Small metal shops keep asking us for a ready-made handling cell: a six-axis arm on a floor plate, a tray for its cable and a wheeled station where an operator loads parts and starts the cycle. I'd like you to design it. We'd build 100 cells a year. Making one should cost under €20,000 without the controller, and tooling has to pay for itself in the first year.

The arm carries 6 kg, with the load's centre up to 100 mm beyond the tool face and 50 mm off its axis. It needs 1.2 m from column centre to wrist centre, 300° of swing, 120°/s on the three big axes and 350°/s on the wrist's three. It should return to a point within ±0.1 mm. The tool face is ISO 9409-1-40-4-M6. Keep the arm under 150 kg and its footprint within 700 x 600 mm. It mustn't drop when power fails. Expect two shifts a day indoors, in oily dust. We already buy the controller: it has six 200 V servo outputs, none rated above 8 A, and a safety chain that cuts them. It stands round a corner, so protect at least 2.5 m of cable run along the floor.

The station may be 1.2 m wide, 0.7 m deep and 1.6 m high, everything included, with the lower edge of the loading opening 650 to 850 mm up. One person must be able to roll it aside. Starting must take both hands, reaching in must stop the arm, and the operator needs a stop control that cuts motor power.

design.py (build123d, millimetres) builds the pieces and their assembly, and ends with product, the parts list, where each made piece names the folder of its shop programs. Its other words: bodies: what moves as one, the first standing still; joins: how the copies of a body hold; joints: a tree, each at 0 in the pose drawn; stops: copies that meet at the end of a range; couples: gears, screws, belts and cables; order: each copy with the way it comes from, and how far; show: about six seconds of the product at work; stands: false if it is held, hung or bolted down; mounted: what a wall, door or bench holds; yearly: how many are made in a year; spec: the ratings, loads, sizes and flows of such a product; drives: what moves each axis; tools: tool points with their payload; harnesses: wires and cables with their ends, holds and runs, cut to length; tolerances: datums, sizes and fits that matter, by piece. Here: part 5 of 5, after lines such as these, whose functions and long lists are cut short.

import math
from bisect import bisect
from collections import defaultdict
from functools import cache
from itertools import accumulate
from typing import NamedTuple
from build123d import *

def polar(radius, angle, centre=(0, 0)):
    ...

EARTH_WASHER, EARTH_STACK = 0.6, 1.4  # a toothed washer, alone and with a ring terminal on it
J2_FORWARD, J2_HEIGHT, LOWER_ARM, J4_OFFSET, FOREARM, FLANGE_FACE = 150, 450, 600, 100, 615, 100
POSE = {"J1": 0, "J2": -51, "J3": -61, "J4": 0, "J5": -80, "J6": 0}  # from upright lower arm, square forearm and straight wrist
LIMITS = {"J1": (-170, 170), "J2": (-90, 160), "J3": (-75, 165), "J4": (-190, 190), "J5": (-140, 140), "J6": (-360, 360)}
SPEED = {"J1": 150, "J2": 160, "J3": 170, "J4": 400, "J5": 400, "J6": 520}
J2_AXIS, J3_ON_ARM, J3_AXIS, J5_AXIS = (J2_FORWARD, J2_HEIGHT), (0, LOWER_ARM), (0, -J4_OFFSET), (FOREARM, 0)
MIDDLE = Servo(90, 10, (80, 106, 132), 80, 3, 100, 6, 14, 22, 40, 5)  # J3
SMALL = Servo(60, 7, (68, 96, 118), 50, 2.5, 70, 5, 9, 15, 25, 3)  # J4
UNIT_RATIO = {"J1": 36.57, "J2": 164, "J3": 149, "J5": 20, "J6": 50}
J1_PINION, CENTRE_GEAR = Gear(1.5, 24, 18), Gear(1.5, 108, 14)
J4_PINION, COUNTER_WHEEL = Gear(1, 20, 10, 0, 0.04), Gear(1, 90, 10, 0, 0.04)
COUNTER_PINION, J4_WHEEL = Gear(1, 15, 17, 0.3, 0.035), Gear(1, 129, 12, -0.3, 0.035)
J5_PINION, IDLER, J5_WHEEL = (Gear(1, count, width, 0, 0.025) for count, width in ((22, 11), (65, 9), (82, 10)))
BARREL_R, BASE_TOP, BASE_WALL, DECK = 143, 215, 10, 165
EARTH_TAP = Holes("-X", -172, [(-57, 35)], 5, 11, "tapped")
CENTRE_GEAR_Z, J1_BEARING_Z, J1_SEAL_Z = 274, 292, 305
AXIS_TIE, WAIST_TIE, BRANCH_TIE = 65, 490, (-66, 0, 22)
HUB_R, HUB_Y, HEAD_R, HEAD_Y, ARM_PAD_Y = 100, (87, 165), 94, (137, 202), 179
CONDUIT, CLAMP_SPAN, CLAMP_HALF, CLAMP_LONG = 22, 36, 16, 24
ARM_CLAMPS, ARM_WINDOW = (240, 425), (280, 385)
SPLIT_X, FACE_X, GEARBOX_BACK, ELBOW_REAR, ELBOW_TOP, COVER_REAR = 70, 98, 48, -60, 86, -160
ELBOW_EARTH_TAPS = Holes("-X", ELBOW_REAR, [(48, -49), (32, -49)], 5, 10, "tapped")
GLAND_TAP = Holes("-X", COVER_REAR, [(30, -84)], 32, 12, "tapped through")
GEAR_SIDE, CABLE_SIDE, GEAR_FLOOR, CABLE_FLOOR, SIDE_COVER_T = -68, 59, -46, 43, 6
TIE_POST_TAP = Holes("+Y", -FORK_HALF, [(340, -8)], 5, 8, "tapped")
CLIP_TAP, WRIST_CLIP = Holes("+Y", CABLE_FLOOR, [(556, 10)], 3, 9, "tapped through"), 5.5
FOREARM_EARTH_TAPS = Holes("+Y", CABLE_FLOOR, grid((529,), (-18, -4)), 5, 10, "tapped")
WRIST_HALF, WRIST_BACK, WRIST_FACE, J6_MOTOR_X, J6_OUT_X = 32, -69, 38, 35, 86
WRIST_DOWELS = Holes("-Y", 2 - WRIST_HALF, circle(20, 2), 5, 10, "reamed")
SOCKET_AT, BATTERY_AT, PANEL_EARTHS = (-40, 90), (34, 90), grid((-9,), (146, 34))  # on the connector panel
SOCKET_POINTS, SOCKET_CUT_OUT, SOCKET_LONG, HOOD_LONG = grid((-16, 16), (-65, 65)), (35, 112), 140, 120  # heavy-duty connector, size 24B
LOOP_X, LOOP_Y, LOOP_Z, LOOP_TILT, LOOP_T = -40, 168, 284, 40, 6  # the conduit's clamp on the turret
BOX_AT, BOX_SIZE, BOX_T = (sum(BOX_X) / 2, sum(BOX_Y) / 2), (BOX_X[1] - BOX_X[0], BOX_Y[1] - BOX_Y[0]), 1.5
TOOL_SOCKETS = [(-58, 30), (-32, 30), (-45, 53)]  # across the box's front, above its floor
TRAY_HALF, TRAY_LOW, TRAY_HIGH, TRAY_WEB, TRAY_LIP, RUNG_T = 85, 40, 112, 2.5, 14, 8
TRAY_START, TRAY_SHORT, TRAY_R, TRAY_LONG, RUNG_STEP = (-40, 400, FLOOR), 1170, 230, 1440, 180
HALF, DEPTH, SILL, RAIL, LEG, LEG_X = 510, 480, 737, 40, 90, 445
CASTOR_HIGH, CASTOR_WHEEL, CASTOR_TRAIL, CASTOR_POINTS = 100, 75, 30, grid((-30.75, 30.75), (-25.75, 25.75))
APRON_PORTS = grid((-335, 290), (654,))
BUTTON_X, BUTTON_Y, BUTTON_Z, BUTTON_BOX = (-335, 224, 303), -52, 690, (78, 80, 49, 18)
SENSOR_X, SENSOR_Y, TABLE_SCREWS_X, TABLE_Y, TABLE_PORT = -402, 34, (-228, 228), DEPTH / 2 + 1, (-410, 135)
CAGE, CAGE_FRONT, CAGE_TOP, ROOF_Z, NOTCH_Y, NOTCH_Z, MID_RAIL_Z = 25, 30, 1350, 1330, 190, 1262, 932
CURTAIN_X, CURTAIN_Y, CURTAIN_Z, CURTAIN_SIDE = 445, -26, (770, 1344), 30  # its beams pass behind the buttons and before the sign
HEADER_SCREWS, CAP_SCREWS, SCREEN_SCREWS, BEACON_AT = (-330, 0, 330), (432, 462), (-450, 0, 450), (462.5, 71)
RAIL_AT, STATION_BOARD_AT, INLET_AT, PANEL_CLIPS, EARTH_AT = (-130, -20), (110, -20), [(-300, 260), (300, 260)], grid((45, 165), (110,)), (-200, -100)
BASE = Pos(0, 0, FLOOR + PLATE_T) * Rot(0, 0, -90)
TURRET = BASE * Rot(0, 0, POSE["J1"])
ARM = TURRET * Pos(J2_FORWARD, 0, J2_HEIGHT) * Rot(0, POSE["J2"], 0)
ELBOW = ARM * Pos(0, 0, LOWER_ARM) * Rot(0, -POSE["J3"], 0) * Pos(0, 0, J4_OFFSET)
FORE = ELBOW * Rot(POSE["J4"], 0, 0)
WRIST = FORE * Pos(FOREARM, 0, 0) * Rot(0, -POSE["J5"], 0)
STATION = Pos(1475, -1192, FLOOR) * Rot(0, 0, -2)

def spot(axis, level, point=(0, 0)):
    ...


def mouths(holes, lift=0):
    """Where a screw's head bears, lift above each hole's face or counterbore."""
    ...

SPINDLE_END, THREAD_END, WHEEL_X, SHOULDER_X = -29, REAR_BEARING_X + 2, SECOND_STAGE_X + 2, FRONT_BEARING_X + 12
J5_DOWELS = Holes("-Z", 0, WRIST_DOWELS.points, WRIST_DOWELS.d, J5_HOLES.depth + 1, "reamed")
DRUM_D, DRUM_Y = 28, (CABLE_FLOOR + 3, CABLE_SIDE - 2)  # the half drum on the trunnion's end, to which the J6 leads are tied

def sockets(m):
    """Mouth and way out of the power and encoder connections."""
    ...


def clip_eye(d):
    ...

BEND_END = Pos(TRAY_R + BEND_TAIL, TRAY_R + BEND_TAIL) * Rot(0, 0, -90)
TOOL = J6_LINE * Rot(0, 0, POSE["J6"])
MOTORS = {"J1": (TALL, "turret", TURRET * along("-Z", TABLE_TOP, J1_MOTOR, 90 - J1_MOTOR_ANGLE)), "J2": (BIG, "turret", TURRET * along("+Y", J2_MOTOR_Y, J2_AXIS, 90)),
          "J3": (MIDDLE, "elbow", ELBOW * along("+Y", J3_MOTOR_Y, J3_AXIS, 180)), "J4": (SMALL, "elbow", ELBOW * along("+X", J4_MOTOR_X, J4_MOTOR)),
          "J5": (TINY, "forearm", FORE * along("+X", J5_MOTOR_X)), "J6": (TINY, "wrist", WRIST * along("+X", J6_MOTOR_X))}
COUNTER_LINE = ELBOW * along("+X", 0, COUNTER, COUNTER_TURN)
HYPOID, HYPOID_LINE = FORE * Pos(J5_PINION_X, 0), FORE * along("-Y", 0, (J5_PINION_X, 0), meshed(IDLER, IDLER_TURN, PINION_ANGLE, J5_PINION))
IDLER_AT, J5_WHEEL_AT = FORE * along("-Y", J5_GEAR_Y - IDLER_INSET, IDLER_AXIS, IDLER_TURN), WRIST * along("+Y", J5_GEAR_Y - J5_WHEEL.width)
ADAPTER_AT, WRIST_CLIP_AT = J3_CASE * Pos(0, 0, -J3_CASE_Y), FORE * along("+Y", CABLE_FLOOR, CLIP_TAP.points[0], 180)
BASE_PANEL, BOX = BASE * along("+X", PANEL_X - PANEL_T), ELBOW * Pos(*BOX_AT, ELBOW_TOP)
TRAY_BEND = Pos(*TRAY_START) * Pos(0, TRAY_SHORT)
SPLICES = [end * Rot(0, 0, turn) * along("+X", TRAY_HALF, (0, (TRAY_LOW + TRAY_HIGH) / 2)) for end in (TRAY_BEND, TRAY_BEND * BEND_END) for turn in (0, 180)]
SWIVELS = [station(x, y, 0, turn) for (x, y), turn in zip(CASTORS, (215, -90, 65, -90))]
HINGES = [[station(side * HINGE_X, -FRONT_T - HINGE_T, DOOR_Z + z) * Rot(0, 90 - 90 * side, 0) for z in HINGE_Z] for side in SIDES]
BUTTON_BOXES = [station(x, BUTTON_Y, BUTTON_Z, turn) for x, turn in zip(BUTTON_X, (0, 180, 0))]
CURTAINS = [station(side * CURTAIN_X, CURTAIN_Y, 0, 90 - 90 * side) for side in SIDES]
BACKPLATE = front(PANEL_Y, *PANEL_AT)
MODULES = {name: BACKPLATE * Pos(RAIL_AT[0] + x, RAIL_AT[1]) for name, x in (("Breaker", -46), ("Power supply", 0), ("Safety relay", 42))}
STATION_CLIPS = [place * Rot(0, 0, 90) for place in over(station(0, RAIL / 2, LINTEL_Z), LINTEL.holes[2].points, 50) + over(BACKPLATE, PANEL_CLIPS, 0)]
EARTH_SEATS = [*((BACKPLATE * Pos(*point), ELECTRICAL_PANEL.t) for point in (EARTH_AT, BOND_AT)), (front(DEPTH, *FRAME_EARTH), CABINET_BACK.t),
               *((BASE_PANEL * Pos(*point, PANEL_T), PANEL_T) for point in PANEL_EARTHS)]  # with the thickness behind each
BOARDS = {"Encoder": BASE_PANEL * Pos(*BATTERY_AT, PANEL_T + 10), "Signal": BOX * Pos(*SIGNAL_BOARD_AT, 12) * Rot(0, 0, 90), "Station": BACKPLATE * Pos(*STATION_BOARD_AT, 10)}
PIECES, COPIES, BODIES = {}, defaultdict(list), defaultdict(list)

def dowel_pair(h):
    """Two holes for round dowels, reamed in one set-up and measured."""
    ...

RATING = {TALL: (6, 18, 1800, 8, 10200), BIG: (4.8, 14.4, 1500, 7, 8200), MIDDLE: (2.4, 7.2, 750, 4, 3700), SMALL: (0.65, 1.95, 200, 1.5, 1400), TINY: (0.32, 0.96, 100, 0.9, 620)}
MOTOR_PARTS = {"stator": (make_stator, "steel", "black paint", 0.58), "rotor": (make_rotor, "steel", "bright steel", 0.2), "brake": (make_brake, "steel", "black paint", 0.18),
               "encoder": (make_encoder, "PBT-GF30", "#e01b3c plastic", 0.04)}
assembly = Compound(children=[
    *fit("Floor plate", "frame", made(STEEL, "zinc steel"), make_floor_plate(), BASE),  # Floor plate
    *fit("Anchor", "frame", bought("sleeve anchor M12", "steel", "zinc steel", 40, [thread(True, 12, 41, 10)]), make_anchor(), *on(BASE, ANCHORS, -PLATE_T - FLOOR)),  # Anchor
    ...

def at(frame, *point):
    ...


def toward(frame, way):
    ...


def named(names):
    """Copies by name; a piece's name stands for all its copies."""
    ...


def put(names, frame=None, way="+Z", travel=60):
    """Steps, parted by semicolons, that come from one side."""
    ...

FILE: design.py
def singly(name, *way):
    return put("; ".join(COPIES[name]), *way)


def led_in(names, frame, *moves):
    return [{"put": named(names), "path": [list((frame * Pos(*move)).position - frame.position) for move in moves]}]


def group(name, first, *steps):
    return [{"group": name, "steps": sum(steps, put(first))}]


def whole(j):
    return ", ".join(f"{j} {part}" for part in MOTOR_PARTS)


def rings(bearing, k=1):
    return f"{bearing} inner-{k}, {bearing} outer-{k}"


def hinge(name, parent, child, frame, way="+Z", point=(0, 0, 0), **words):
    return {"name": name, "type": "hinge", "on": parent, "moves": child, "at": at(frame, *point), "axis": toward(frame, way), **words}


def main_axis(j, *words):
    return hinge(j, *words, range=[limit - POSE[j] for limit in LIMITS[j]])


def couple(follows, drive, ratio, follower, driver, **words):
    return {"follows": follows, "drive": drive, "ratio": ratio, "between": [f"{follower}-1", f"{driver}-1"], **words}


def joins(kind, pairs):
    return [[*pair.split(" + "), kind] for pair in pairs.split(", ")]


def board_steps(name):
    return put(f"{name} board post; {name} board; {name} board screw", BOARDS[name], "+Z", 100)


ARM_ORDER = [
    *group("waist reducer", "J1 case, J1 carrier, J1 input", put(f"J1 case O-ring; Centre gear; Centre gear screw; {rings('Centre bearing')}", TURRET), put("J1 dowel", TURRET, "-Z")),
    *group("waist", "Turret", put("J2 stop", TURRET, "+Y"), put("J1 stop; Pipe seal; @waist reducer; J1 case screw; J1 carrier O-ring", TURRET, "-Z", 100), put("J1 grease plug", TURRET), put("J2 outlet plug", TURRET, "-X")),
    *group("pipe", "Cable pipe", put("Pipe O-ring", BASE, "+Z", 160), put("Pipe bush-1", BASE, "-Z")),
    *group("foot", "Base", put("@waist", BASE, "+Z", 80), put("J1 carrier screw; @pipe; Base bracket; Pipe screw", BASE, "-Z", 330), put("Pipe bush-2", BASE), put("Drain plug", BASE, "+X"),
           put("J1 outlet plug", BASE, "-Y"), put("Side plug", BASE, "+Y"), put("Base earth washer; Base earth screw", BASE, "-X")),
    *put("Anchor"), *put("Floor plate; Anchor washer; Anchor nut; Base dowel; @foot; Base bolt", BASE),
    *put("Waist bracket; Waist bracket screw; Waist post; Loop bracket; Loop bracket screw", TURRET), *put("Loop clamp-1", TURRET, "+Y"),
    *group("J1 drive", whole("J1"), put("J1 motor O-ring; J1 pinion; J1 pinion washer; J1 pinion screw", TURRET, "-Z")), *put("@J1 drive; J1 motor screw", TURRET, "+Z", 170),
    *group("J2 reducer", "J2 case, J2 carrier, J2 input", put("J2 case O-ring", TURRET, "-Y"), put("J2 dowel; J2 carrier O-ring", TURRET, "+Y")), *put("@J2 reducer; J2 case screw", TURRET, "+Y", 80),
    *group("J2 drive", whole("J2"), put("J2 motor O-ring", TURRET, "+Y")), *put("@J2 drive; J2 motor screw", TURRET, "-Y", 180),
    *put("J2 input screw; Lower arm; Hub screw; Arm clamp-1, Arm clamp-2", TURRET, "+Y", 90),
    *group("tool flange", "Tool flange", put("Flange dowel", WRIST, "-X")),
    *group("J6 drive", "J6 case, J6 output, J6 input", put(f"{whole('J6')}; J6 motor screw", WRIST, "-X", 110), put("@tool flange; Tool flange screw", WRIST, "+X")),
    *group("wrist", "Wrist body", put("@J6 drive; J6 case screw", WRIST, "+X", 110)),
    *group("J5 drive", "J5 case, J5 output, J5 input", put(f"{whole('J5')}; J5 motor screw", FORE, "-X", 110)),
    *group("J5 wheel", "J5 wheel", put("J5 wheel dowel", FORE, "+Y")),
    *group("idler", "Idler", put(f"{rings('Idler bearing')}; Idler circlip", FORE, "-Y")),
    *group("trunnion", "Trunnion", put(rings("Trunnion bearing"), FORE, "-Y")),
    *group("gearbox cover", "Gearbox cover", put(f"{rings('J4 front bearing')}; J4 seal; Seal ring; Seal ring screw; J4 grease plug; J4 inlet plug", ELBOW, "+X"), put(rings("Counter bearing", 2), ELBOW, "-X")),
    *group("forearm", "Forearm", put("Tie post; @J5 drive; Wire clip; Wire clip screw; Forearm earth washer; Forearm earth screw", FORE, "+Y", 130),
           put("J5 case screw; J5 pinion; Idler stub; Stub screw", FORE, "-Y"), put("@wrist", FORE, "+X", 120),
           put(f"Wrist shim; {rings('J5 bearing')}; Retainer; Retainer screw; @J5 wheel; J5 wheel screw; @idler; Idler washer; Idler screw; Gear cover; Gear cover screw; J5 grease plug", FORE, "-Y"),
           put("@trunnion", FORE, "+Y"), put("Spindle; Spindle screw; @gearbox cover", FORE, "-X", 150), put("Spindle key", FORE, "+Y", 10), put("J4 wheel; Wheel circlip", FORE, "-X", 110)),
    *group("J4 drive", whole("J4"), put("J4 motor O-ring; J4 pinion", ELBOW, "+X")),
    *group("countershaft", "Countershaft", put("Counter key", COUNTER_LINE, "+X"), put(f"Counter wheel; {rings('Counter bearing')}", ELBOW, "-X")),
    *group("J3 drive", whole("J3"), put("J3 motor O-ring; Motor adapter", ELBOW, "+Y"), put("J3 motor screw", ELBOW, "-Y", 150), put("J3 outlet plug", ELBOW, "-Z")),
    *group("J3 reducer", "J3 case, J3 carrier, J3 input", put("J3 case O-ring", ELBOW, "-Y"), put("J3 dowel; J3 carrier O-ring", ELBOW, "+Y")),
    *group("elbow", "Elbow housing", put("@J4 drive; J4 motor screw", ELBOW, "-X", 140), put("J3 stop; @J3 drive; @J3 reducer; J3 case screw; J3 input screw", ELBOW, "+Y", 170),
           put("@countershaft; Gearbox dowel; Gearbox diamond pin; @forearm", ELBOW, "+X", 110), singly("Gearbox screw", ELBOW, "+X"),
           put(f"{rings('J4 rear bearing')}; Lock nut; Tie bar; Tie bar screw; Elbow earth washer; Elbow earth screw; Power grommet; Encoder grommet", ELBOW, "-X", 90)),
    *put("@elbow", ARM, "-Y", 30), *put("Head screw; Grease plug", ARM, "+Y", 70),
    *group("junction box", "Junction box", put("Signal board post", BOX, "-Z", 20), put("Lid nut; Tool socket", BOX, "+X"), put("Tool socket nut", BOX, "-X", 20)),
    *put("@junction box; Box screw", BOX, "+Z", 110), *put("Signal board; Signal board screw", BOX, "+Z", 100),
    *group("connector panel", "Connector panel", put("Base socket, Base plug; Socket screw; Battery box; Battery screw; Earth lock washer-4, Earth lock washer-5; Earth stud-4, Earth stud-5", BASE, "-X", 130),
           put("Earth nut-4, Earth nut-5", BASE, "+X"), board_steps("Encoder")),
    *group("rear cover", "Rear cover", put("Conduit gland", ELBOW, "-X")),
    *put("@connector panel; Panel screw", BASE, "-X"), *put("@rear cover; Rear cover screw", ELBOW, "-X", 120),
    *put("Loop clamp-2; Loop clamp screw; Arm clamp-3, Arm clamp-4; Arm cover; Arm cover screw; Cable cover; Cable cover screw", TURRET, "+Y"),
    *put("Box lid", BOX), *put("Lid screw", BOX, "-X"),
    *put("Tray foot; Tray anchor; Short tray; Long tray; Tray screw; Tray bend", Location(), "+Z", 100),
    *(step for k, plate in enumerate(SPLICES) for step in put(f"Splice plate-{k + 1}", plate, "+Z", 30) + put(", ".join(COPIES["Splice screw"][4 * k:4 * k + 4]), plate, "-Z", 30))]


def door_steps(k):
    def of(name, count):
        return ", ".join(COPIES[name][count * k:count * k + count])

    return group(f"door {k + 1}", ("Left door", "Right door")[k], *(put(f"Fixed leaf-{n}, Door leaf-{n}", STATION, "-Y") for n in (2 * k + 1, 2 * k + 2)),
                 put(f"{of('Door leaf screw', 4)}; {of('Door handle', 1)}; {of('Door handle screw', 2)}", STATION, "-Y"), put(f"{of('Door leaf nut', 4)}; {of('Door handle nut', 2)}", STATION, "+Y"))


def post_steps(k):
    a, b = 2 * k + 1, 2 * k + 2
    return group(f"post {k + 1}", f"Post-{k + 1}", put(f"Curtain spacer-{a}, Curtain spacer-{b}; Light curtain-{k + 1}, Curtain lens-{k + 1}, Curtain end-{a}, Curtain end-{b}", CURTAINS[k], "-X"),
                 put(f"Curtain screw-{a}, Curtain screw-{b}", CURTAINS[k], "+X", 90)) + put(f"@post {k + 1}", STATION, "-Y", 80)


STATION_ORDER = [
    *group("weldment", "Leg tube", put("Castor plate; Long rail; Short rail", STATION, "-Z", 120), put("Cabinet floor; Jamb; Lintel; Front rail; Side rail; Rear rail", STATION, "+Z", 520),
           put("Cabinet side-1", STATION, "-X"), put("Cabinet side-2", STATION, "+X"), put("Cabinet back", STATION, "+Y")),
    *group("trolley", "@weldment", *(put(f"Castor top-{k}, Castor fork-{k}, Castor wheel-{k}", STATION, "-Z") for k in range(1, 5)), singly("Castor screw", STATION, "-Z", 11)),
    *put("@trolley", STATION),
    *group("electrical panel", "Electrical panel", put("Earth lock washer-1, Earth lock washer-2; Earth stud-1, Earth stud-2", BACKPLATE, "-Z"),
           put("DIN rail; DIN rail screw; Cable clip-3, Cable clip-4; Cable clip screw-3, Cable clip screw-4; Earth nut-1, Earth nut-2", BACKPLATE), put("Safety relay; Power supply; Breaker", BACKPLATE, "-X", 160), board_steps("Station")),
    *put("Inlet gland; Earth lock washer-3; Earth stud-3", STATION, "+Y"), *put("Inlet nut; Earth nut-3; Panel spacer; @electrical panel", STATION, "-Y", 500), *put("Panel spacer screw", STATION, "+Y"),
    *put("Cable clip-1, Cable clip-2", STATION, "-Y", 90), *led_in("Cable clip screw-1, Cable clip screw-2", STATION, (0, 0, 20), (0, -90, 0)), *put("Table; Table grommet", STATION), *put("Catch; Catch screw", STATION, "-Z", 30), *door_steps(0), *door_steps(1),
    *put("Table screw; Stile; Stile screw; Apron; Apron screw; Apron grommet; Gusset; Gusset screw; Single shelf, Double shelf; Shelf screw", STATION, "-Y"),
    *group("sensor", "Sensor bracket", put("Part sensor, Sensor bezel", STATION, "-X"), put("Sensor screw", STATION, "+X")),
    *group("cage", "Front upright, Rear upright", put("Cage eave; Notch post; Notch bar; Cage bar; Cage sill", STATION, "-Z", 30), put("Header bar", STATION),
           put("Screen bar; Cross bar; Rear mesh", STATION, "+Y"), put("Roof mesh", STATION), put("Side mesh-1", STATION, "-X"), put("Side mesh-2", STATION, "+X")),
    *put("@cage", STATION), *(step for k, side in enumerate((1, 1, -1, -1), 1) for step in led_in(f"Cage bolt-{k}", STATION, (0, 0, 45), (300 * side, 0, 0), (0, -500, 0))),
    *put("Screen; Screen screw", STATION, "-Y", 600), *put("@sensor; Sensor bracket screw; Sill strip; Sill strip screw", STATION),
    *(step for k, head in enumerate(("Start button-1, Button guard-1", "Start button-2, Button guard-2", "Stop button-1"), 1) for step in put(f"Button box-{k}, Button lid-{k}, Button gland-{k}, Button body-{k}, {head}", STATION)),
    *put("Button box screw", STATION, "-Z", 30), *post_steps(0), *post_steps(1),
    *put("Left post screw; Side handle; Side handle screw", STATION, "-X"), *put("Right post screw", STATION, "+X"),
    *group("header", "Header", put("Sign", STATION, "-Y")), *group("beacon", "Right cap", put("Beacon, Beacon lens", STATION), put("Beacon nut", STATION, "-Z")),
    *put("@header; Left cap; @beacon; Header screw", STATION, "+Z", 120), *put("@door 1; @door 2; Fixed leaf screw", STATION, "-Y")]

WELDS = [[f"Leg tube-{leg}", other, "weld"] for leg, long, short in ((1, 1, 1), (2, 2, 1), (3, 1, 2), (4, 2, 2))  # MAG
         for other in (f"Castor plate-{leg}", f"Long rail-{long}", f"Short rail-{short}", ("Front rail-1", "Rear rail-1")[long - 1], f"Cabinet side-{short}", ("Lintel-1", "Cabinet back-1")[long - 1])]
for n in (1, 2):
    WELDS += joins("weld", f"Jamb-{n} + Leg tube-{2 * n - 1}, Side rail-{n} + Front rail-1, Side rail-{n} + Rear rail-1, Cabinet floor-1 + Long rail-{n}, Header bar-1 + Front upright-{n}, "
                           f"Notch bar-{n} + Front upright-{n}, Notch bar-{n} + Notch post-{n}, Cage eave-{n} + Notch post-{n}, Cage eave-{n} + Rear upright-{n}, Roof mesh-1 + Cage eave-{n}, "
                           f"Side mesh-{n} + Cage sill-{n}, Side mesh-{n} + Cage eave-{n}, Rear mesh-1 + Rear upright-{n}")
    WELDS += [[f"{bar}-{n}", f"{upright}-{n}", "weld"] for bar in ("Cage sill", "Cage bar") for upright in ("Front upright", "Rear upright")]
    WELDS += [[bar, f"Rear upright-{n}", "weld"] for bar in named("Cross bar, Screen bar")]

PINS_PRESSED = [[pin, f"{holder}-1", "press"] for holder, pins in (("Turret", "J1 stop, J2 stop"), ("Elbow housing", "J3 stop, Gearbox dowel, Gearbox diamond pin"), ("J5 wheel", "J5 wheel dowel"),
                                                                   ("Floor plate", "Base dowel"), ("Tool flange", "Flange dowel"), ("Cable pipe", "Pipe bush"),
                                                                   *((f"{j} carrier", f"{j} dowel") for j in ("J1", "J2", "J3")),
                                                                   ("Junction box", "Lid nut, Signal board post")) for pin in named(pins)]

J4_RATIO = J4_WHEEL.teeth / COUNTER_PINION.teeth * COUNTER_WHEEL.teeth / J4_PINION.teeth
# ratio, efficiency, and the gearing's own limits in N m, rated and peak
GEARING = {"J1": (UNIT_RATIO["J1"] * CENTRE_GEAR.teeth / J1_PINION.teeth, 0.78, 490, 1200), "J2": (UNIT_RATIO["J2"], 0.8, 780, 1500), "J3": (UNIT_RATIO["J3"], 0.8, 410, 800),
           "J4": (J4_RATIO, 0.92, 30, 70), "J5": (UNIT_RATIO["J5"] * J5_WHEEL.teeth / J5_PINION.teeth, 0.8, 21, 45), "J6": (UNIT_RATIO["J6"], 0.7, 7, 23)}


def drive(j):
    (rated, peak, *_), (ratio, efficiency, most_rated, most_peak) = RATING[MOTORS[j][0]], GEARING[j]
    return {"joint": j, "by": [f"{j} stator-1", f"{j} rotor-1"], "rated": min(most_rated, int(rated * ratio * efficiency)), "peak": min(most_peak, int(peak * ratio * efficiency)), "speed": SPEED[j], "brake": True}


# ================================================================ wiring
# Rails: the controller's cabinet gives 200 V three-phase from six amplifiers (8, 7, 4, 1.5, 0.9 and 0.9 A), 24 V 2.4 A for six brakes, 5 V 0.6 A for six encoders
# and 24 V 1 A for the tool, all through the tray's cable and the base socket. Four cells hold the encoders' count at 6 V through the encoder board.
# Motors and brakes J1 to J4 lie on the Arm harness, J5 and J6 go on through the Wrist harness; each encoder has a screened cable from the encoder board.
# Beyond the elbow the data of J5 and J6 go on as screened twisted pairs, through a Micro-Fit plug; their power has a Mini-Fit, which can't mate with it.
# Base and connector panel are earthed from the socket's frame. A 2.5 mm2 bond goes on from screw to screw, panel to elbow to forearm, beside the motors' own
# earth wires; from the forearm a second earth lead goes to the frame of the J6 motor, and so to the wrist.
# The conduits are slit and their gland parts in two, so they close round the finished harness.
# The tool sockets hang on the signal board. In the station 230 V 4 A feeds a 24 V 2.5 A supply, which the station board fuses and shares among two start buttons,
# light curtain, part sensor, beacon and safety relay. The stop button's two contacts and the relay's two lie in the controller's stop chain, which cuts the amplifiers.
# The relay closes only when its start loop is made: from RESET through the second contacts of both start buttons and the contactors' mirror contacts to FEEDBACK.
ENCODER_NETS = {j: ["+5V", "0V", "+6V", f"{j}_SD", f"{j}_XSD", "SCREEN"] for j in MOTORS}
POWER_NETS = {j: [f"{j}_U", f"{j}_V", f"{j}_W", "PE", f"{j}_BRAKE", "BRAKE_0V"] for j in MOTORS}
PINS = {"Encoder": {**ENCODER_NETS, "J7": ["+5V", "0V", "+6V", "SCREEN", *(net for nets in ENCODER_NETS.values() for net in nets[3:5])], "J8": ["CELLS", "0V"]},
        "Signal": {"J1": ["+24V", "0V", "RI1", "RO1", "RI2", "RO2", "RI3", "RO3"], **{f"J{k + 1}": ["+24VF", f"RO{k}", "0V", f"RI{k}"] for k in (1, 2, 3)}},
        "Station": {"J1": ["+24V", "0V"], "J2": ["+24VF", "START1", "0V", "READY", "RESET", "RESET1"], "J3": ["+24VF", "START2", "0V", "READY", "RESET1", "RESET2"],
                    "J4": ["STOP1", "STOP11", "STOP2", "STOP21"], "J5": ["+24VF", "0V"], "J6": ["+24VF", "OSSD1", "0V", "OSSD2"], "J7": ["+24VF", "PART", "0V"], "J8": ["BEACON", "0V"],
                    "J9": ["+24VF", "0V", "OSSD1", "OSSD2", "FENCE1", "FENCE11", "FENCE2", "FENCE21", "RESET", "FEEDBACK"],
                    "J10": ["FENCE1", "FENCE11", "FENCE2", "FENCE21", "PART", "START1", "READY", "START2", "0V", "BEACON", "STOP1", "STOP11", "STOP2", "STOP21", "RESET2", "FEEDBACK"]}}
M8_PINS = {"J5": (1, 3), "J6": (1, 2, 3, 4), "J7": (1, 4, 3), "J8": (1, 3)}  # IEC 61076-2-104: plus on 1, 0 V on 3, output on 4
POWER_COLOURS = ("red", "white", "black", "green-yellow", "yellow", "blue")
CORE_COLOURS = ("brown", "white", "blue", "black", "grey", "pink", "red", "violet", "green", "yellow", "orange", "white-green", "brown-green", "white-yellow", "yellow-brown", "white-grey")
POWER_SIZE, BRAKE_SIZE, LEAST_EARTH = {"J1": 16, "J2": 16, "J3": 18, "J4": 24, "J5": 24, "J6": 24}, 24, 20  # AWG
EARTH_BOND = "2.5 mm2 PTFE green-yellow"
MOTOR_PINS, BRAKE_PINS, ENCODER_PINS, TOOL_PINS = 0, 24, 36, 52  # of the base socket: how many come before them


def end(copy, by, frame, point, out, row=None, **words):
    return {"on": copy, "by": by, "at": at(frame, *point), "out": toward(frame, out), **({"row": toward(frame, row)} if row else {}), **words}


def hold(frame, point, way, **words):
    return {"at": at(frame, *point), "along": toward(frame, way), **words}


def led(frame, *points):
    return [at(frame, *point) for point in points]


def board_ends(name, *refs, **words):
    return {f"{name} {ref}": {"board": f"{name} board-1", "ref": ref, "keyed": "marker sleeve", **words} for ref in refs}


def motor_end(j, part, by, **words):
    m, _, place = MOTORS[j]
    return end(f"{j} {part}-1", by, place, *sockets(m)[part == "encoder"], "+Y" if m is MIDDLE else "+X" if m is SMALL else None, keyed="marker sleeve", **words)


def earth_lug(k, out):
    return end(f"Earth stud-{k + 1}", "ring M5", EARTH_SEATS[k][0], (0, 0, 0), out, "+Z")


def earth_screw(name, frame, holes, k, out):
    return end(f"{name} earth screw-{k + 1}", "ring M5", frame, mouths(holes, EARTH_WASHER)[k].position, out, holes.way)


def power_wires(j, start, first, finish, last=0, brake=None):
    """brake: the pins before the brake's at the start, where it doesn't follow the motor's."""
    amps, sizes = RATING[MOTORS[j][0]][3], [POWER_SIZE[j]] * 3 + [min(POWER_SIZE[j], LEAST_EARTH)] + [BRAKE_SIZE] * 2
    pins = [first + k for k in (1, 2, 3, 4)] + [(brake or first + 4) + k for k in (1, 2)]
    return [[net, f"{start}.{pins[k]}", f"{finish}.{last + k + 1}", f"AWG{sizes[k]} PTFE 600 V {colour}", (amps, amps, amps, 0, 0.4, 0.4)[k]]
            for k, (net, colour) in enumerate(zip(POWER_NETS[j], POWER_COLOURS))]


def wires(nets, start, finish, size, amps, first=0, last=0):
    return [[net, f"{start}.{first + k + 1}", f"{finish}.{last + k + 1}", f"{size} {CORE_COLOURS[k]}", amps] for k, net in enumerate(nets)]


def cable(kind, d, nets, start, finish, amps=0.1, last=0, first=0, pins=None):
    """pins: those of the far end, where they don't count through."""
    cores = [[net, str(first + k), str(last + pin), CORE_COLOURS[pin - 1], amps] for k, (net, pin) in enumerate(zip(nets, pins or range(1, len(nets) + 1)), 1)]
    return {"kind": f"{len(nets)}x{kind}", "d": d, "from": start, "to": finish, "cores": cores}


def supply_wires(j, start, first, finish):
    return wires(ENCODER_NETS[j][:3], start, finish, "AWG28 PTFE", 0.1, first, 6)


def data_pair(j, start, first, finish):
    """Its third core is the screen's drain wire."""
    return cable("0.08 screened twisted PTFE robot cable", 2.4, ENCODER_NETS[j][3:], start, finish, 0.1, 9, first + 3)


def sleeved(*via, cover="sleeve"):
    return {"via": list(via), "cover": cover}


INLINE = {"power": ("Mini-Fit 2x6", (-97.5, -13, -30)), "signal": ("Micro-Fit 2x6", (-96, 13, -30))}
CLAMP_Y, TRAY_CABLE_Z = ARM_PAD_Y + CLAMP_HALF, TRAY_LOW + RUNG_T + 11
ENCODER_ENDS = board_ends("Encoder", *MOTORS)
ARM_HARNESS = {
    "name": "Arm", "after": "Signal board screw-1",
    "ends": {"socket": end("Base socket-1", "lead", BASE_PANEL, (*SOCKET_AT, 12), "+Z"), **ENCODER_ENDS, **board_ends("Encoder", "J7"), **board_ends("Signal", "J1", fitted_in_place=True),
             **{f"{j} power": motor_end(j, "brake", by, fitted_in_place=True) for j, by in (("J1", "M23 6"), ("J2", "M23 6"), ("J3", "M17 6"))}, "J4 power": {**motor_end("J4", "brake", "Micro-Fit 2x3"), "on": "J4 encoder-1"},
             **{f"{j} encoder": motor_end(j, "encoder", by) for j, by in (("J1", "M12 8"), ("J2", "M12 8"), ("J3", "M12 8"), ("J4", "JST XH 6"))},
             **{f"wrist {use}": end("Tie bar-1", plug, ELBOW, point, "-Z", "+Y", mates=f"Wrist.arm {use}", fitted_in_place=True) for use, (plug, point) in INLINE.items()},
             "panel earth": earth_lug(4, "+Y"), "elbow earth": earth_screw("Elbow", ELBOW, ELBOW_EARTH_TAPS, 0, "-Z")},
    "holds": {"base": hold(BASE, BRANCH_TIE, "+X", tie="Base bracket-1"), "axis": hold(BASE, (0, 0, AXIS_TIE), "+Z", tie="Base bracket-1"),
              "waist": hold(TURRET, (0, 0, WAIST_TIE), "+Z", tie="Waist bracket-1"),
              "post": hold(TURRET, (-84, 51, 350), (-0.45, 0.4, -0.8), tie="Waist post-1"),
              "loop": hold(TURRET, (LOOP_X, LOOP_Y, LOOP_Z), "+X", by="Loop clamp-1"), **{f"arm {k + 1}": hold(ARM, (0, CLAMP_Y, z), "+Z", by=f"Arm clamp-{k + 1}") for k, z in enumerate(ARM_CLAMPS)},
              "gland": hold(ELBOW, (COVER_REAR - 6, *GLAND_TAP.points[0]), "+X", by="Conduit gland-1")},
    "runs": [sleeved("socket", 200, *led(BASE, (-160, -40, 78), (-120, -22, 40)), "base", cover="ties"), *([name, length, "base"] for name, length in zip(ENCODER_ENDS, (208, 198, 190, 176, 170, 166))),
             ["socket", 150, "Encoder J7"], ["panel earth", 195, *led(BASE, (-185, -10, 66), (-130, -8, 40)), "base"],
             sleeved("base", 92, "axis"), ["axis", WAIST_TIE - AXIS_TIE + 1, "waist"],
             sleeved("waist", 178, *led(TURRET, (-10, 22, 524), (-34, 54, 500), (-58, 56, 466)), "J1 power"), ["waist", 168, *led(TURRET, (-14, 18, 534), (-46, 38, 520)), "J1 encoder"],
             sleeved("waist", 265, *led(TURRET, (6, -28, 526), (14, -56, 480), (24, -68, 400)), "J2 power"), ["waist", 290, *led(TURRET, (8, -32, 532), (20, -72, 490), (44, -104, 405)), "J2 encoder"],
             sleeved("waist", 262, *led(TURRET, (-27, -3, 524), (-52, -3, 488), (-48, 8, 440), (-62, 30, 392)), "post", 230, *led(TURRET, (-122, 110, 300), (-105, 158, 278)), "loop"),
             sleeved("loop", 510, *led(TURRET, (45, 196, 352), (72, 228, 440), (42, 212, 530)), "arm 1", cover="brown conduit 16"), sleeved("arm 1", 186, "arm 2", cover="conduit 16"),
             # The elbow's loop keeps an easy bend with the forearm swung right over
             sleeved("arm 2", 780, *led(ARM, (0, 218, 540)), *led(ELBOW, (-125, 210, -125), (-250, 165, -130), (-305, 85, -110), (-250, 30, -88)), "gland", cover="conduit 16"),
             ["gland", 105, "J3 power"], ["gland", 130, "J3 encoder"], ["gland", 118, "wrist power"], ["gland", 112, "wrist signal"], ["gland", 135, *led(ELBOW, (-100, 44, -96)), "elbow earth"],
             sleeved("gland", 230, *led(ELBOW, (-122, -20, -68), (-136, -78, 10)), "J4 power"), ["gland", 240, *led(ELBOW, (-120, -12, -70), (-136, -58, 5)), "J4 encoder"],
             sleeved("gland", 375, *led(ELBOW, (-112, 42, -50), (-85, 30, 20), (-32, 0, 58), (-25, -4, 95), (-26, -30, 140)), "Signal J1")],
    "wires": [*(wire for k, j in enumerate(MOTORS) for wire in power_wires(j, "socket", MOTOR_PINS + 4 * k, *((f"{j} power",) if k < 4 else ("wrist power", 6 * (k - 4))), brake=BRAKE_PINS + 2 * k)),
              ["PE", "panel earth.1", "elbow earth.1", EARTH_BOND]],
    "cables": [*(cable("0.08 screened twisted robot cable", 4.3, ENCODER_NETS[j], f"Encoder {j}", *((f"{j} encoder",) if k < 4 else ("wrist signal", 0.1, 6 * (k - 4)))) for k, j in enumerate(MOTORS)),
               cable("0.14 screened twisted cable", 6.9, PINS["Encoder"]["J7"], "Encoder J7", "socket", 0.6, ENCODER_PINS), cable("0.14 robot cable", 4.9, PINS["Signal"]["J1"], "Signal J1", "socket", 1, TOOL_PINS)]}
J6_INLINE = (470, 27, 8)  # the J6 motor's plug lies on the J5 gearbox, under the cable cover
WRIST_HARNESS = {
    "name": "Wrist", "after": "Signal board screw-1",
    "ends": {**{f"arm {use}": end("Tie bar-1", plug, ELBOW, point, "+Z", "+Y", mates=f"Arm.wrist {use}", fitted_in_place=True) for use, (plug, point) in INLINE.items()},
             "elbow earth": earth_screw("Elbow", ELBOW, ELBOW_EARTH_TAPS, 1, "+Z"), "forearm earth": earth_screw("Forearm", FORE, FOREARM_EARTH_TAPS, 0, "-X"),
             "J5": motor_end("J5", "stator", "Micro-Fit 2x6", fitted_in_place=True),
             "J6": end("J5 case-1", "Micro-Fit 2x6", FORE, J6_INLINE, "-X", "+Z", mates="J6 leads.plug", keyed="marker sleeve", fitted_in_place=True)},
    "holds": {"bar": hold(ELBOW, (ELBOW_REAR - 12, 0, 0), "+X", tie="Tie bar-1"), "post": hold(FORE, (TIE_POST_TAP.points[0][0], 0, 0), "+X", tie="Tie post-1")},
    "runs": [*([f"arm {use}", 45, *led(ELBOW, (x + 4, y / 2, 0)), "bar"] for use, (_, (x, y, _)) in INLINE.items()),
             ["elbow earth", 120, *led(ELBOW, (-68, 36, -10), (-84, 22, 16), (-94, 6, 10)), "bar"], ["post", 210, *led(FORE, (360, 18, -8), (395, 40, -17), (470, 38, -17)), "forearm earth"],
             sleeved("bar", 435, *led(FORE, (120, 0, 0)), "post", cover="braid"), ["post", 120, *led(FORE, (356, 18, 0), (385, 42, -8), (412, 48, -4)), "J5"],
             sleeved("post", 150, *led(FORE, (355, 18, 2), (385, 36, 13), (425, 34, 16)), "J6", cover="braid")],
    "wires": [*(wire for k, j in enumerate(("J5", "J6")) for wire in power_wires(j, "arm power", 6 * k, j) + supply_wires(j, "arm signal", 6 * k, j)), ["PE", "elbow earth.1", "forearm earth.1", EARTH_BOND]],
    "cables": [data_pair(j, "arm signal", 6 * k, j) for k, j in enumerate(("J5", "J6"))]}
# Between clip and drum the J6 leads lie round the J5 axis like a clock spring, so the wrist's travel bends them and doesn't twist them.
COIL_R, COIL_WRAP, COIL_Y = DRUM_D / 2 + 5, 620, (CABLE_FLOOR + clip_eye(WRIST_CLIP)[1], DRUM_Y[1] - 3)

COIL = [spot("Y", COIL_Y[0] + (COIL_Y[1] - COIL_Y[0]) * angle / COIL_WRAP, polar(COIL_R, 90 - angle, J5_AXIS)) for angle in range(0, COIL_WRAP - 30, 45)]
J6_LEADS = {
    "name": "J6 leads", "after": "@trunnion",
    "ends": {"plug": end("J5 case-1", "Micro-Fit 2x6", FORE, J6_INLINE, "+X", "+Z", mates="Wrist.J6", fitted_in_place=True), "J6": motor_end("J6", "stator", "lead"),
             "earth": earth_screw("Forearm", FORE, FOREARM_EARTH_TAPS, 1, "-X")},
    "holds": {"clip": hold(WRIST_CLIP_AT, (0, *clip_eye(WRIST_CLIP)), "-X", by="Wire clip-1"), "drum": hold(WRIST, (0, COIL_Y[1], -(DRUM_D + WRIST_CLIP) / 2), "-X", tie="Trunnion-1")},
    "runs": [sleeved("plug", 90, *led(FORE, (515, 45, 15)), "clip", 262, *led(FORE, *COIL), "drum", 58, *led(WRIST, (-9, 51, -13), (-7, 49, -2), (-2, 42, 2)), "J6", cover="braid"),
             ["earth", 68, *led(FORE, (510, 46, 4), (530, 46, 14)), "clip"]],
    "wires": [*power_wires("J6", "plug", 0, "J6"), *supply_wires("J6", "plug", 6, "J6"), ["PE", "earth.1", "J6.13", f"AWG{LEAST_EARTH} PTFE 600 V green-yellow"]],
    "cables": [data_pair("J6", "plug", 6, "J6")]}
CELL_LEADS = {"name": "Cells", "after": "Encoder board screw-1",
              "ends": {"cells": end("Battery box-1", "lead", BASE_PANEL, (BATTERY_AT[0] - 32, BATTERY_AT[1], 0), "+Z"), **board_ends("Encoder", "J8", fitted_in_place=True)},
              "runs": [sleeved("cells", 70, "Encoder J8")], "wires": wires(PINS["Encoder"]["J8"], "cells", "Encoder J8", "AWG24", 0.01)}
TOOL_LEADS = [{"name": f"Tool socket {k}", "after": "Signal board screw-1",
               "ends": {"socket": end(f"Tool socket-{k}", "lead", BOX, (BOX_SIZE[0] / 2 - 10, *point), "-X"), **board_ends("Signal", f"J{k + 1}")},
               "runs": [["socket", 140 - 13 * k, f"Signal J{k + 1}"]], "cables": [cable("0.14 cable", 4, PINS["Signal"][f"J{k + 1}"], "socket", f"Signal J{k + 1}", 0.3)]} for k, point in enumerate(TOOL_SOCKETS, 1)]
TRAY_CABLE = {
    "name": "Controller cable",
    "ends": {"plug": end("Base socket-1", "heavy-duty 61", BASE_PANEL, (*SOCKET_AT, -120), "-Z", drawn="Base plug-1", amps=40),
             "cabinet": {"by": "open", "at": at(TRAY_BEND * BEND_END, 0, TRAY_LONG, TRAY_CABLE_Z), "out": [-1, 0, 0]}},
    "holds": {f"{tray} {k}": hold(start, (0, RUNG_STEP * (k + 0.5), TRAY_CABLE_Z), "+Y", tie=f"{tray} tray-1")
              for tray, start, rungs in (("Short", Pos(*TRAY_START), (2, 4)), ("Long", TRAY_BEND * BEND_END, (1, 3, 5))) for k in rungs},
    "runs": [["plug", 528, "Short 2", 361, "Short 4", 1065, *led(TRAY_BEND, (0, 20, TRAY_CABLE_Z), (67, 203, TRAY_CABLE_Z)), "Long 1", 361, "Long 3", 361, "Long 5", 451, "cabinet"]],
    "cables": [{"kind": "ready-made robot connection cable", "d": 21, "from": "plug", "to": "cabinet", "amps": 8}]}

LEFT_PORT, RIGHT_PORT = ([(x, -24, z - 2), (x, -2, z)] for x, z in APRON_PORTS)
FIELD = {"J2": "left start", "J3": "right start", "J4": "stop", "J5": "sender", "J6": "receiver", "J7": "sensor", "J8": "beacon"}
STATION_HARNESS = {
    "name": "Station", "after": "Right post screw-1",
    "ends": {**board_ends("Station", *FIELD),
             **{name: end(f"Button body-{k + 1}", "screw", BUTTON_BOXES[k], (11, 0, 32), "+X", "+Y", pitch=2.5) for k, name in enumerate(("left start", "right start", "stop"))},
             **{name: end(f"Curtain end-{2 * k + 1}", "M8 4", CURTAINS[k], (0, 0, CURTAIN_Z[0]), "-Z") for k, name in enumerate(("sender", "receiver"))},
             "sensor": end("Part sensor-1", "M8 3", STATION, (SENSOR_X - 8, SENSOR_Y + 28, SILL + 22), "+Y"), "beacon": end("Beacon-1", "M8 3", STATION, (*BEACON_AT, CAGE_TOP - 9), "-Z")},
    "holds": {**{name: hold(STATION_CLIPS[k], (0, *clip_eye(11)), "+X", by=f"Cable clip-{k + 1}") for k, name in enumerate(("left", "right", "panel 1", "panel 2"))},
              **{f"gland {k}": hold(case, (BUTTON_BOX[0] / 2 + 6, 0, 32), "+X", by=f"Button gland-{k}") for k, case in enumerate(BUTTON_BOXES, 1)},
              "eave": hold(STATION, (HALF - CAGE - 3, 330, ROOF_Z - CAGE / 2), "+Y", tie="Cage eave-2"), "bar": hold(STATION, (HALF - CAGE - 3, 370, MID_RAIL_Z), "-Y", tie="Cage bar-2")},
    "runs": [["left start", 32, "gland 1", 212, *led(STATION, (-259, -38, 712), (-274, -22, 688), (-305, -34, 666), *LEFT_PORT), "left"], ["sender", 238, *led(STATION, (-440, -30, 700), (-392, -44, 658), *LEFT_PORT), "left"],
             ["right start", 32, "gland 2", 278, *led(STATION, (148, -38, 712), (163, -22, 688), (195, -26, 668), (255, -40, 660), *RIGHT_PORT), "right"], ["stop", 32, "gland 3", 226, *led(STATION, (381, -44, 708), (364, -38, 682), (330, -44, 666), *RIGHT_PORT), "right"],
             ["receiver", 280, *led(STATION, (434, -30, 695), (355, -42, 652), *RIGHT_PORT), "right"],
             ["beacon", 290, *led(STATION, (466, 120, 1276)), "eave", 490, *led(STATION, (478, 415, 1250), (478, 420, 990)), "bar",
              760, *led(STATION, (440, 290, 790), (372, 60, 760), (368, -16, 736), (362, -22, 680), (325, -42, 656), *RIGHT_PORT), "right"],
             ["sensor", 725, *led(STATION, (*TABLE_PORT, SILL - 20), (*TABLE_PORT, SILL - 55), (-200, 300, 630)), "panel 1"],
             sleeved("left", 640, *led(STATION, (-140, 250, 640)), "panel 1", cover="spiral"), sleeved("right", 490, *led(STATION, (240, 270, 640)), "panel 2", cover="spiral"),
             *([f"panel {1 if ref in ('J2', 'J5', 'J7') else 2}", 165 if ref == "J6" else 148, f"Station {ref}"] for ref in FIELD)],
    "cables": [cable("0.14 grey cable" if ref in ("J2", "J3") else "0.25 cable", 4.5, PINS["Station"][ref], f"Station {ref}", name, 0.2, pins=M8_PINS.get(ref)) for ref, name in FIELD.items()]}


def side_of(harness, name, *members):
    """The part of a harness that joins these ends and holds; its leads are threaded one by one, and bundled after."""
    def within(run):
        return any(stop in members for stop in (run["via"] if isinstance(run, dict) else run))

    return {**harness, "name": name, "ends": {k: {**v, "fitted_in_place": True} for k, v in harness["ends"].items() if k in members}, "holds": {k: v for k, v in harness["holds"].items() if k in members},
            "runs": list(filter(within, harness["runs"])), "cables": [c for c in harness["cables"] if c["to"] in members]}


def terminals(module, side, pitch, deep=35):
    return end(f"{module}-1", "ferrule", MODULES[module], (0, 45 * side, deep), (0, side, 0), "+Z" if module == "Safety relay" else "+X", pitch=pitch)


def inlet(k):
    x, z = INLET_AT[k]
    return {"by": "open", "at": at(STATION, x, DEPTH + 70, z), "out": toward(STATION, "-Y")}, hold(STATION, (x, DEPTH + 8, z), "-Y", by=f"Inlet gland-{k + 1}")


def link(name, start, finish, length, cores):
    return {"name": name, "after": "Panel spacer screw-1", "ends": {"a": start, "b": finish}, "runs": [sleeved("a", length, "b", cover="ties")], "wires": cores}


CABINET_WIRING = [
    {"name": "Mains", "after": "Panel spacer screw-1",
     "ends": {"wall": inlet(0)[0], "strip": hold(BACKPLATE, (-225, -140, 50), (1, 1, 0), by="strip"), "breaker": terminals("Breaker", -1, 18), "earth": earth_lug(0, "+X")},
     "holds": {"gland": inlet(0)[1]}, "runs": [["wall", 62, "gland", 135, "strip", 92, "breaker"], ["strip", 125, "earth"]],
     "cables": [{"kind": "3x1.5 cable", "d": 8, "from": "wall", "to": "strip", "cores": [["L", "1", "1", "brown", 1], ["N", "2", "2", "blue", 1], ["PE", "3", "3", "green-yellow", 0]]}],
     "wires": [["L", "strip.1", "breaker.1", "1.5 mm2 brown", 1], ["N", "strip.2", "breaker.2", "1.5 mm2 blue", 1], ["PE", "strip.3", "earth.1", "1.5 mm2 green-yellow"]]},
    {"name": "Frame earth", "after": "Panel spacer screw-1", "ends": {"a": earth_lug(1, "+X"), "b": earth_lug(2, "-X")},
     "runs": [["a", 152, *led(BACKPLATE, (45, -158, 8)), "b"]], "wires": [["PE", "a.1", "b.1", "2.5 mm2 green-yellow"]]},
    link("Supply feed", terminals("Breaker", 1, 18), terminals("Power supply", 1, 8), 80, [["L", "a.1", "b.1", "1.5 mm2 brown", 1], ["N", "a.2", "b.2", "1.5 mm2 blue", 1]]),
    link("24 V", terminals("Power supply", -1, 8), {"board": "Station board-1", "ref": "J1"}, 220, [["+24V", "a.1", "b.1", "0.75 mm2 red", 2.5], ["0V", "a.2", "b.2", "0.75 mm2 blue", 2.5]]),
    link("Relay", terminals("Safety relay", -1, 7, 48), {"board": "Station board-1", "ref": "J9"}, 215, wires(PINS["Station"]["J9"], "a", "b", "0.5 mm2", 0.2)),
    {"name": "Station cable", "after": "Panel spacer screw-1", "ends": {"cabinet": inlet(1)[0], "board": {"board": "Station board-1", "ref": "J10", "fitted_in_place": True}}, "holds": {"gland": inlet(1)[1]},
     "runs": [["cabinet", 62, "gland", 285, "board"]], "cables": [cable("0.25 cable", 8, PINS["Station"]["J10"], "cabinet", "board", 0.2)]}]
SOCKET_EARTH = SOCKET_CUT_OUT[1] / 2 - 7  # the frame has an earth terminal at each end
BASE_EARTH = {"name": "Base earth", "after": "Signal board screw-1",
              "ends": {"socket": end("Base socket-1", "lead", BASE_PANEL, (SOCKET_AT[0], SOCKET_AT[1] - SOCKET_EARTH, 12), "+Z"),
                       "base": earth_screw("Base", BASE, EARTH_TAP, 0, "+Y")},
              "runs": [["socket", 96, "base"]], "wires": [["PE", "socket.1", "base.1", "2.5 mm2 green-yellow"]]}
PANEL_BOND = {"name": "Panel earth", "after": "Encoder board screw-1",
              "ends": {"socket": end("Base socket-1", "lead", BASE_PANEL, (SOCKET_AT[0], SOCKET_AT[1] + SOCKET_EARTH, 12), "+Z"), "panel": earth_lug(3, "-Y")},
              "runs": [["socket", 60, "panel"]], "wires": [["PE", "socket.1", "panel.1", "2.5 mm2 green-yellow"]]}
HARNESSES = [ARM_HARNESS, WRIST_HARNESS, J6_LEADS, BASE_EARTH, PANEL_BOND, CELL_LEADS, *TOOL_LEADS, TRAY_CABLE, *CABINET_WIRING,
             side_of(STATION_HARNESS, "Station left", "left start", "gland 1", "sender", "sensor", "left", "panel 1", "Station J2", "Station J5", "Station J7"),
             side_of(STATION_HARNESS, "Station right", "right start", "gland 2", "stop", "gland 3", "receiver", "beacon", "eave", "bar", "right", "panel 2", "Station J3", "Station J4", "Station J6", "Station J8")]


product = {
    "name": "Six-axis 6 kg arm with operator station",
    "yearly": 100,
    "pieces": PIECES,
    "bodies": dict(BODIES),
    "joins": WELDS + joins("weld", "Sign-1 + Header-1") + joins("clamp", "Breaker-1 + DIN rail-1, Power supply-1 + DIN rail-1, Safety relay-1 + DIN rail-1") + joins(
        "press", "Centre bearing inner-1 + Centre gear-1, Pipe seal-1 + Turret-1, J4 seal-1 + Gearbox cover-1, J4 pinion-1 + J4 rotor-1, "
        "Counter wheel-1 + Countershaft-1, Counter bearing inner-1 + Countershaft-1, Counter bearing outer-2 + Gearbox cover-1, "
        "J4 wheel-1 + Spindle-1, J4 front bearing inner-1 + Spindle-1, J4 front bearing outer-1 + Gearbox cover-1, "
        "J4 rear bearing outer-1 + Elbow housing-1, J5 pinion-1 + J5 output-1, Idler bearing outer-1 + Idler-1, "
        "Trunnion-1 + Wrist body-1, Trunnion bearing inner-1 + Trunnion-1") + PINS_PRESSED,
    "joints": [
        # The ranges are the controller's; J1, J2 and J3 meet their stop pins 1.5 degrees further on at most.
        main_axis("J1", "frame", "turret", TURRET, "+Z", (0, 0, BASE_TOP)), main_axis("J2", "turret", "lower arm", ARM, "+Y"), main_axis("J3", "lower arm", "elbow", ARM, "-Y", (0, 0, LOWER_ARM)),
        main_axis("J4", "elbow", "forearm", FORE, "+X"), main_axis("J5", "forearm", "wrist", WRIST, "-Y"), main_axis("J6", "wrist", "flange", WRIST, "+X", (J6_OUT_X, 0, 0)),
        *(hinge(f"{j} rotor", body, f"{j} rotor", place) for j, (_, body, place) in MOTORS.items()),
        hinge("J1 centre gear", "turret", "J1 centre gear", TURRET, "+Z", (0, 0, CENTRE_GEAR_Z)), hinge("J4 countershaft", "elbow", "J4 countershaft", COUNTER_LINE, "+Z", (0, 0, WHEEL_X)),
        hinge("J5 idler", "forearm", "J5 idler", IDLER_AT), hinge("J5 pinion", "forearm", "J5 pinion", HYPOID_LINE),
        *(joint for k, place in enumerate(SWIVELS, 1) for joint in (hinge(f"swivel {k}", "frame", f"swivel {k}", place, "+Z", (0, 0, CASTOR_HIGH - 10)),
                                                                    hinge(f"wheel {k}", f"swivel {k}", f"wheel {k}", place, "+Y", (-CASTOR_TRAIL, 0, CASTOR_WHEEL / 2)))),
        *(hinge(door, "frame", door, HINGES[k][0], "+Z", range=[0, 180]) for k, door in enumerate(("left door", "right door")))],
    "stops": [{"joint": door, "at": angle, "between": pair} for k, door in enumerate(("left door", "right door"), 1)
              for angle, pair in ((0, [f"{door.capitalize()}-1", f"Catch-{k}"]), (180, [f"Door leaf-{2 * k}", f"Fixed leaf-{2 * k}"]))],
    "couples": [
        couple("J1 centre gear", "J1", -UNIT_RATIO["J1"], "J1 input", "J1 case", unit=True),
        couple("J1 rotor", "J1 centre gear", CENTRE_GEAR.teeth / J1_PINION.teeth, "J1 pinion", "Centre gear"),
        couple("J2 rotor", "J2", UNIT_RATIO["J2"], "J2 input", "J2 carrier", unit=True),
        couple("J3 rotor", "J3", UNIT_RATIO["J3"], "J3 input", "J3 case", unit=True),
        couple("J4 countershaft", "J4", -J4_WHEEL.teeth / COUNTER_PINION.teeth, "Countershaft", "J4 wheel"),
        couple("J4 rotor", "J4 countershaft", -COUNTER_WHEEL.teeth / J4_PINION.teeth, "J4 pinion", "Counter wheel"),
        couple("J5 idler", "J5", -J5_WHEEL.teeth / IDLER.teeth, "Idler", "J5 wheel"),
        couple("J5 pinion", "J5 idler", -IDLER.teeth / J5_PINION.teeth, "J5 pinion", "Idler"),
        couple("J5 rotor", "J5 pinion", UNIT_RATIO["J5"], "J5 input", "J5 output", unit=True),
        couple("J6 rotor", "J6", -UNIT_RATIO["J6"], "J6 input", "J6 output", unit=True)],
    "drives": [drive(j) for j in MOTORS],
    "tools": [{"on": "Tool flange-1", "at": at(TOOL, 0, 0, FLANGE_FACE), "payload_kg": 6}],
    "tolerances": {"Wrist body": dowel_pair(WRIST_DOWELS), "J5 wheel": dowel_pair(J5_DOWELS)},
    "harnesses": HARNESSES,
    "order": ARM_ORDER + STATION_ORDER,
    "show": [{"move": {"J1": -25, "J2": 85, "J3": 55, "J5": 30}, "seconds": 1.4}, {"move": {"J2": 100, "J3": 52, "J5": 48, "J6": 90}, "seconds": 0.7},
             {"move": {"J1": 55, "J2": 55, "J3": 70, "J5": 20}, "seconds": 1.3}, {"move": {"J2": 62, "J3": 65, "J4": 90, "J5": 140, "J6": -180}, "seconds": 1.1},
             {"move": {"J4": -90, "J6": 200}, "seconds": 1.1}, {"move": dict.fromkeys(POSE, 0), "seconds": 1.4}],
    "stands": False,  # arm and tray are anchored, but the station stands free on its braked castors
    "mounted": named("Floor plate, Anchor, Tray foot, Tray anchor"),
    # 136 kg of arm, 52 of floor plate, and an estimated 153 of station and tray
    "spec": {"grams": 341000, "mates": [["Tool flange-1", "PCD 40"]]},
}
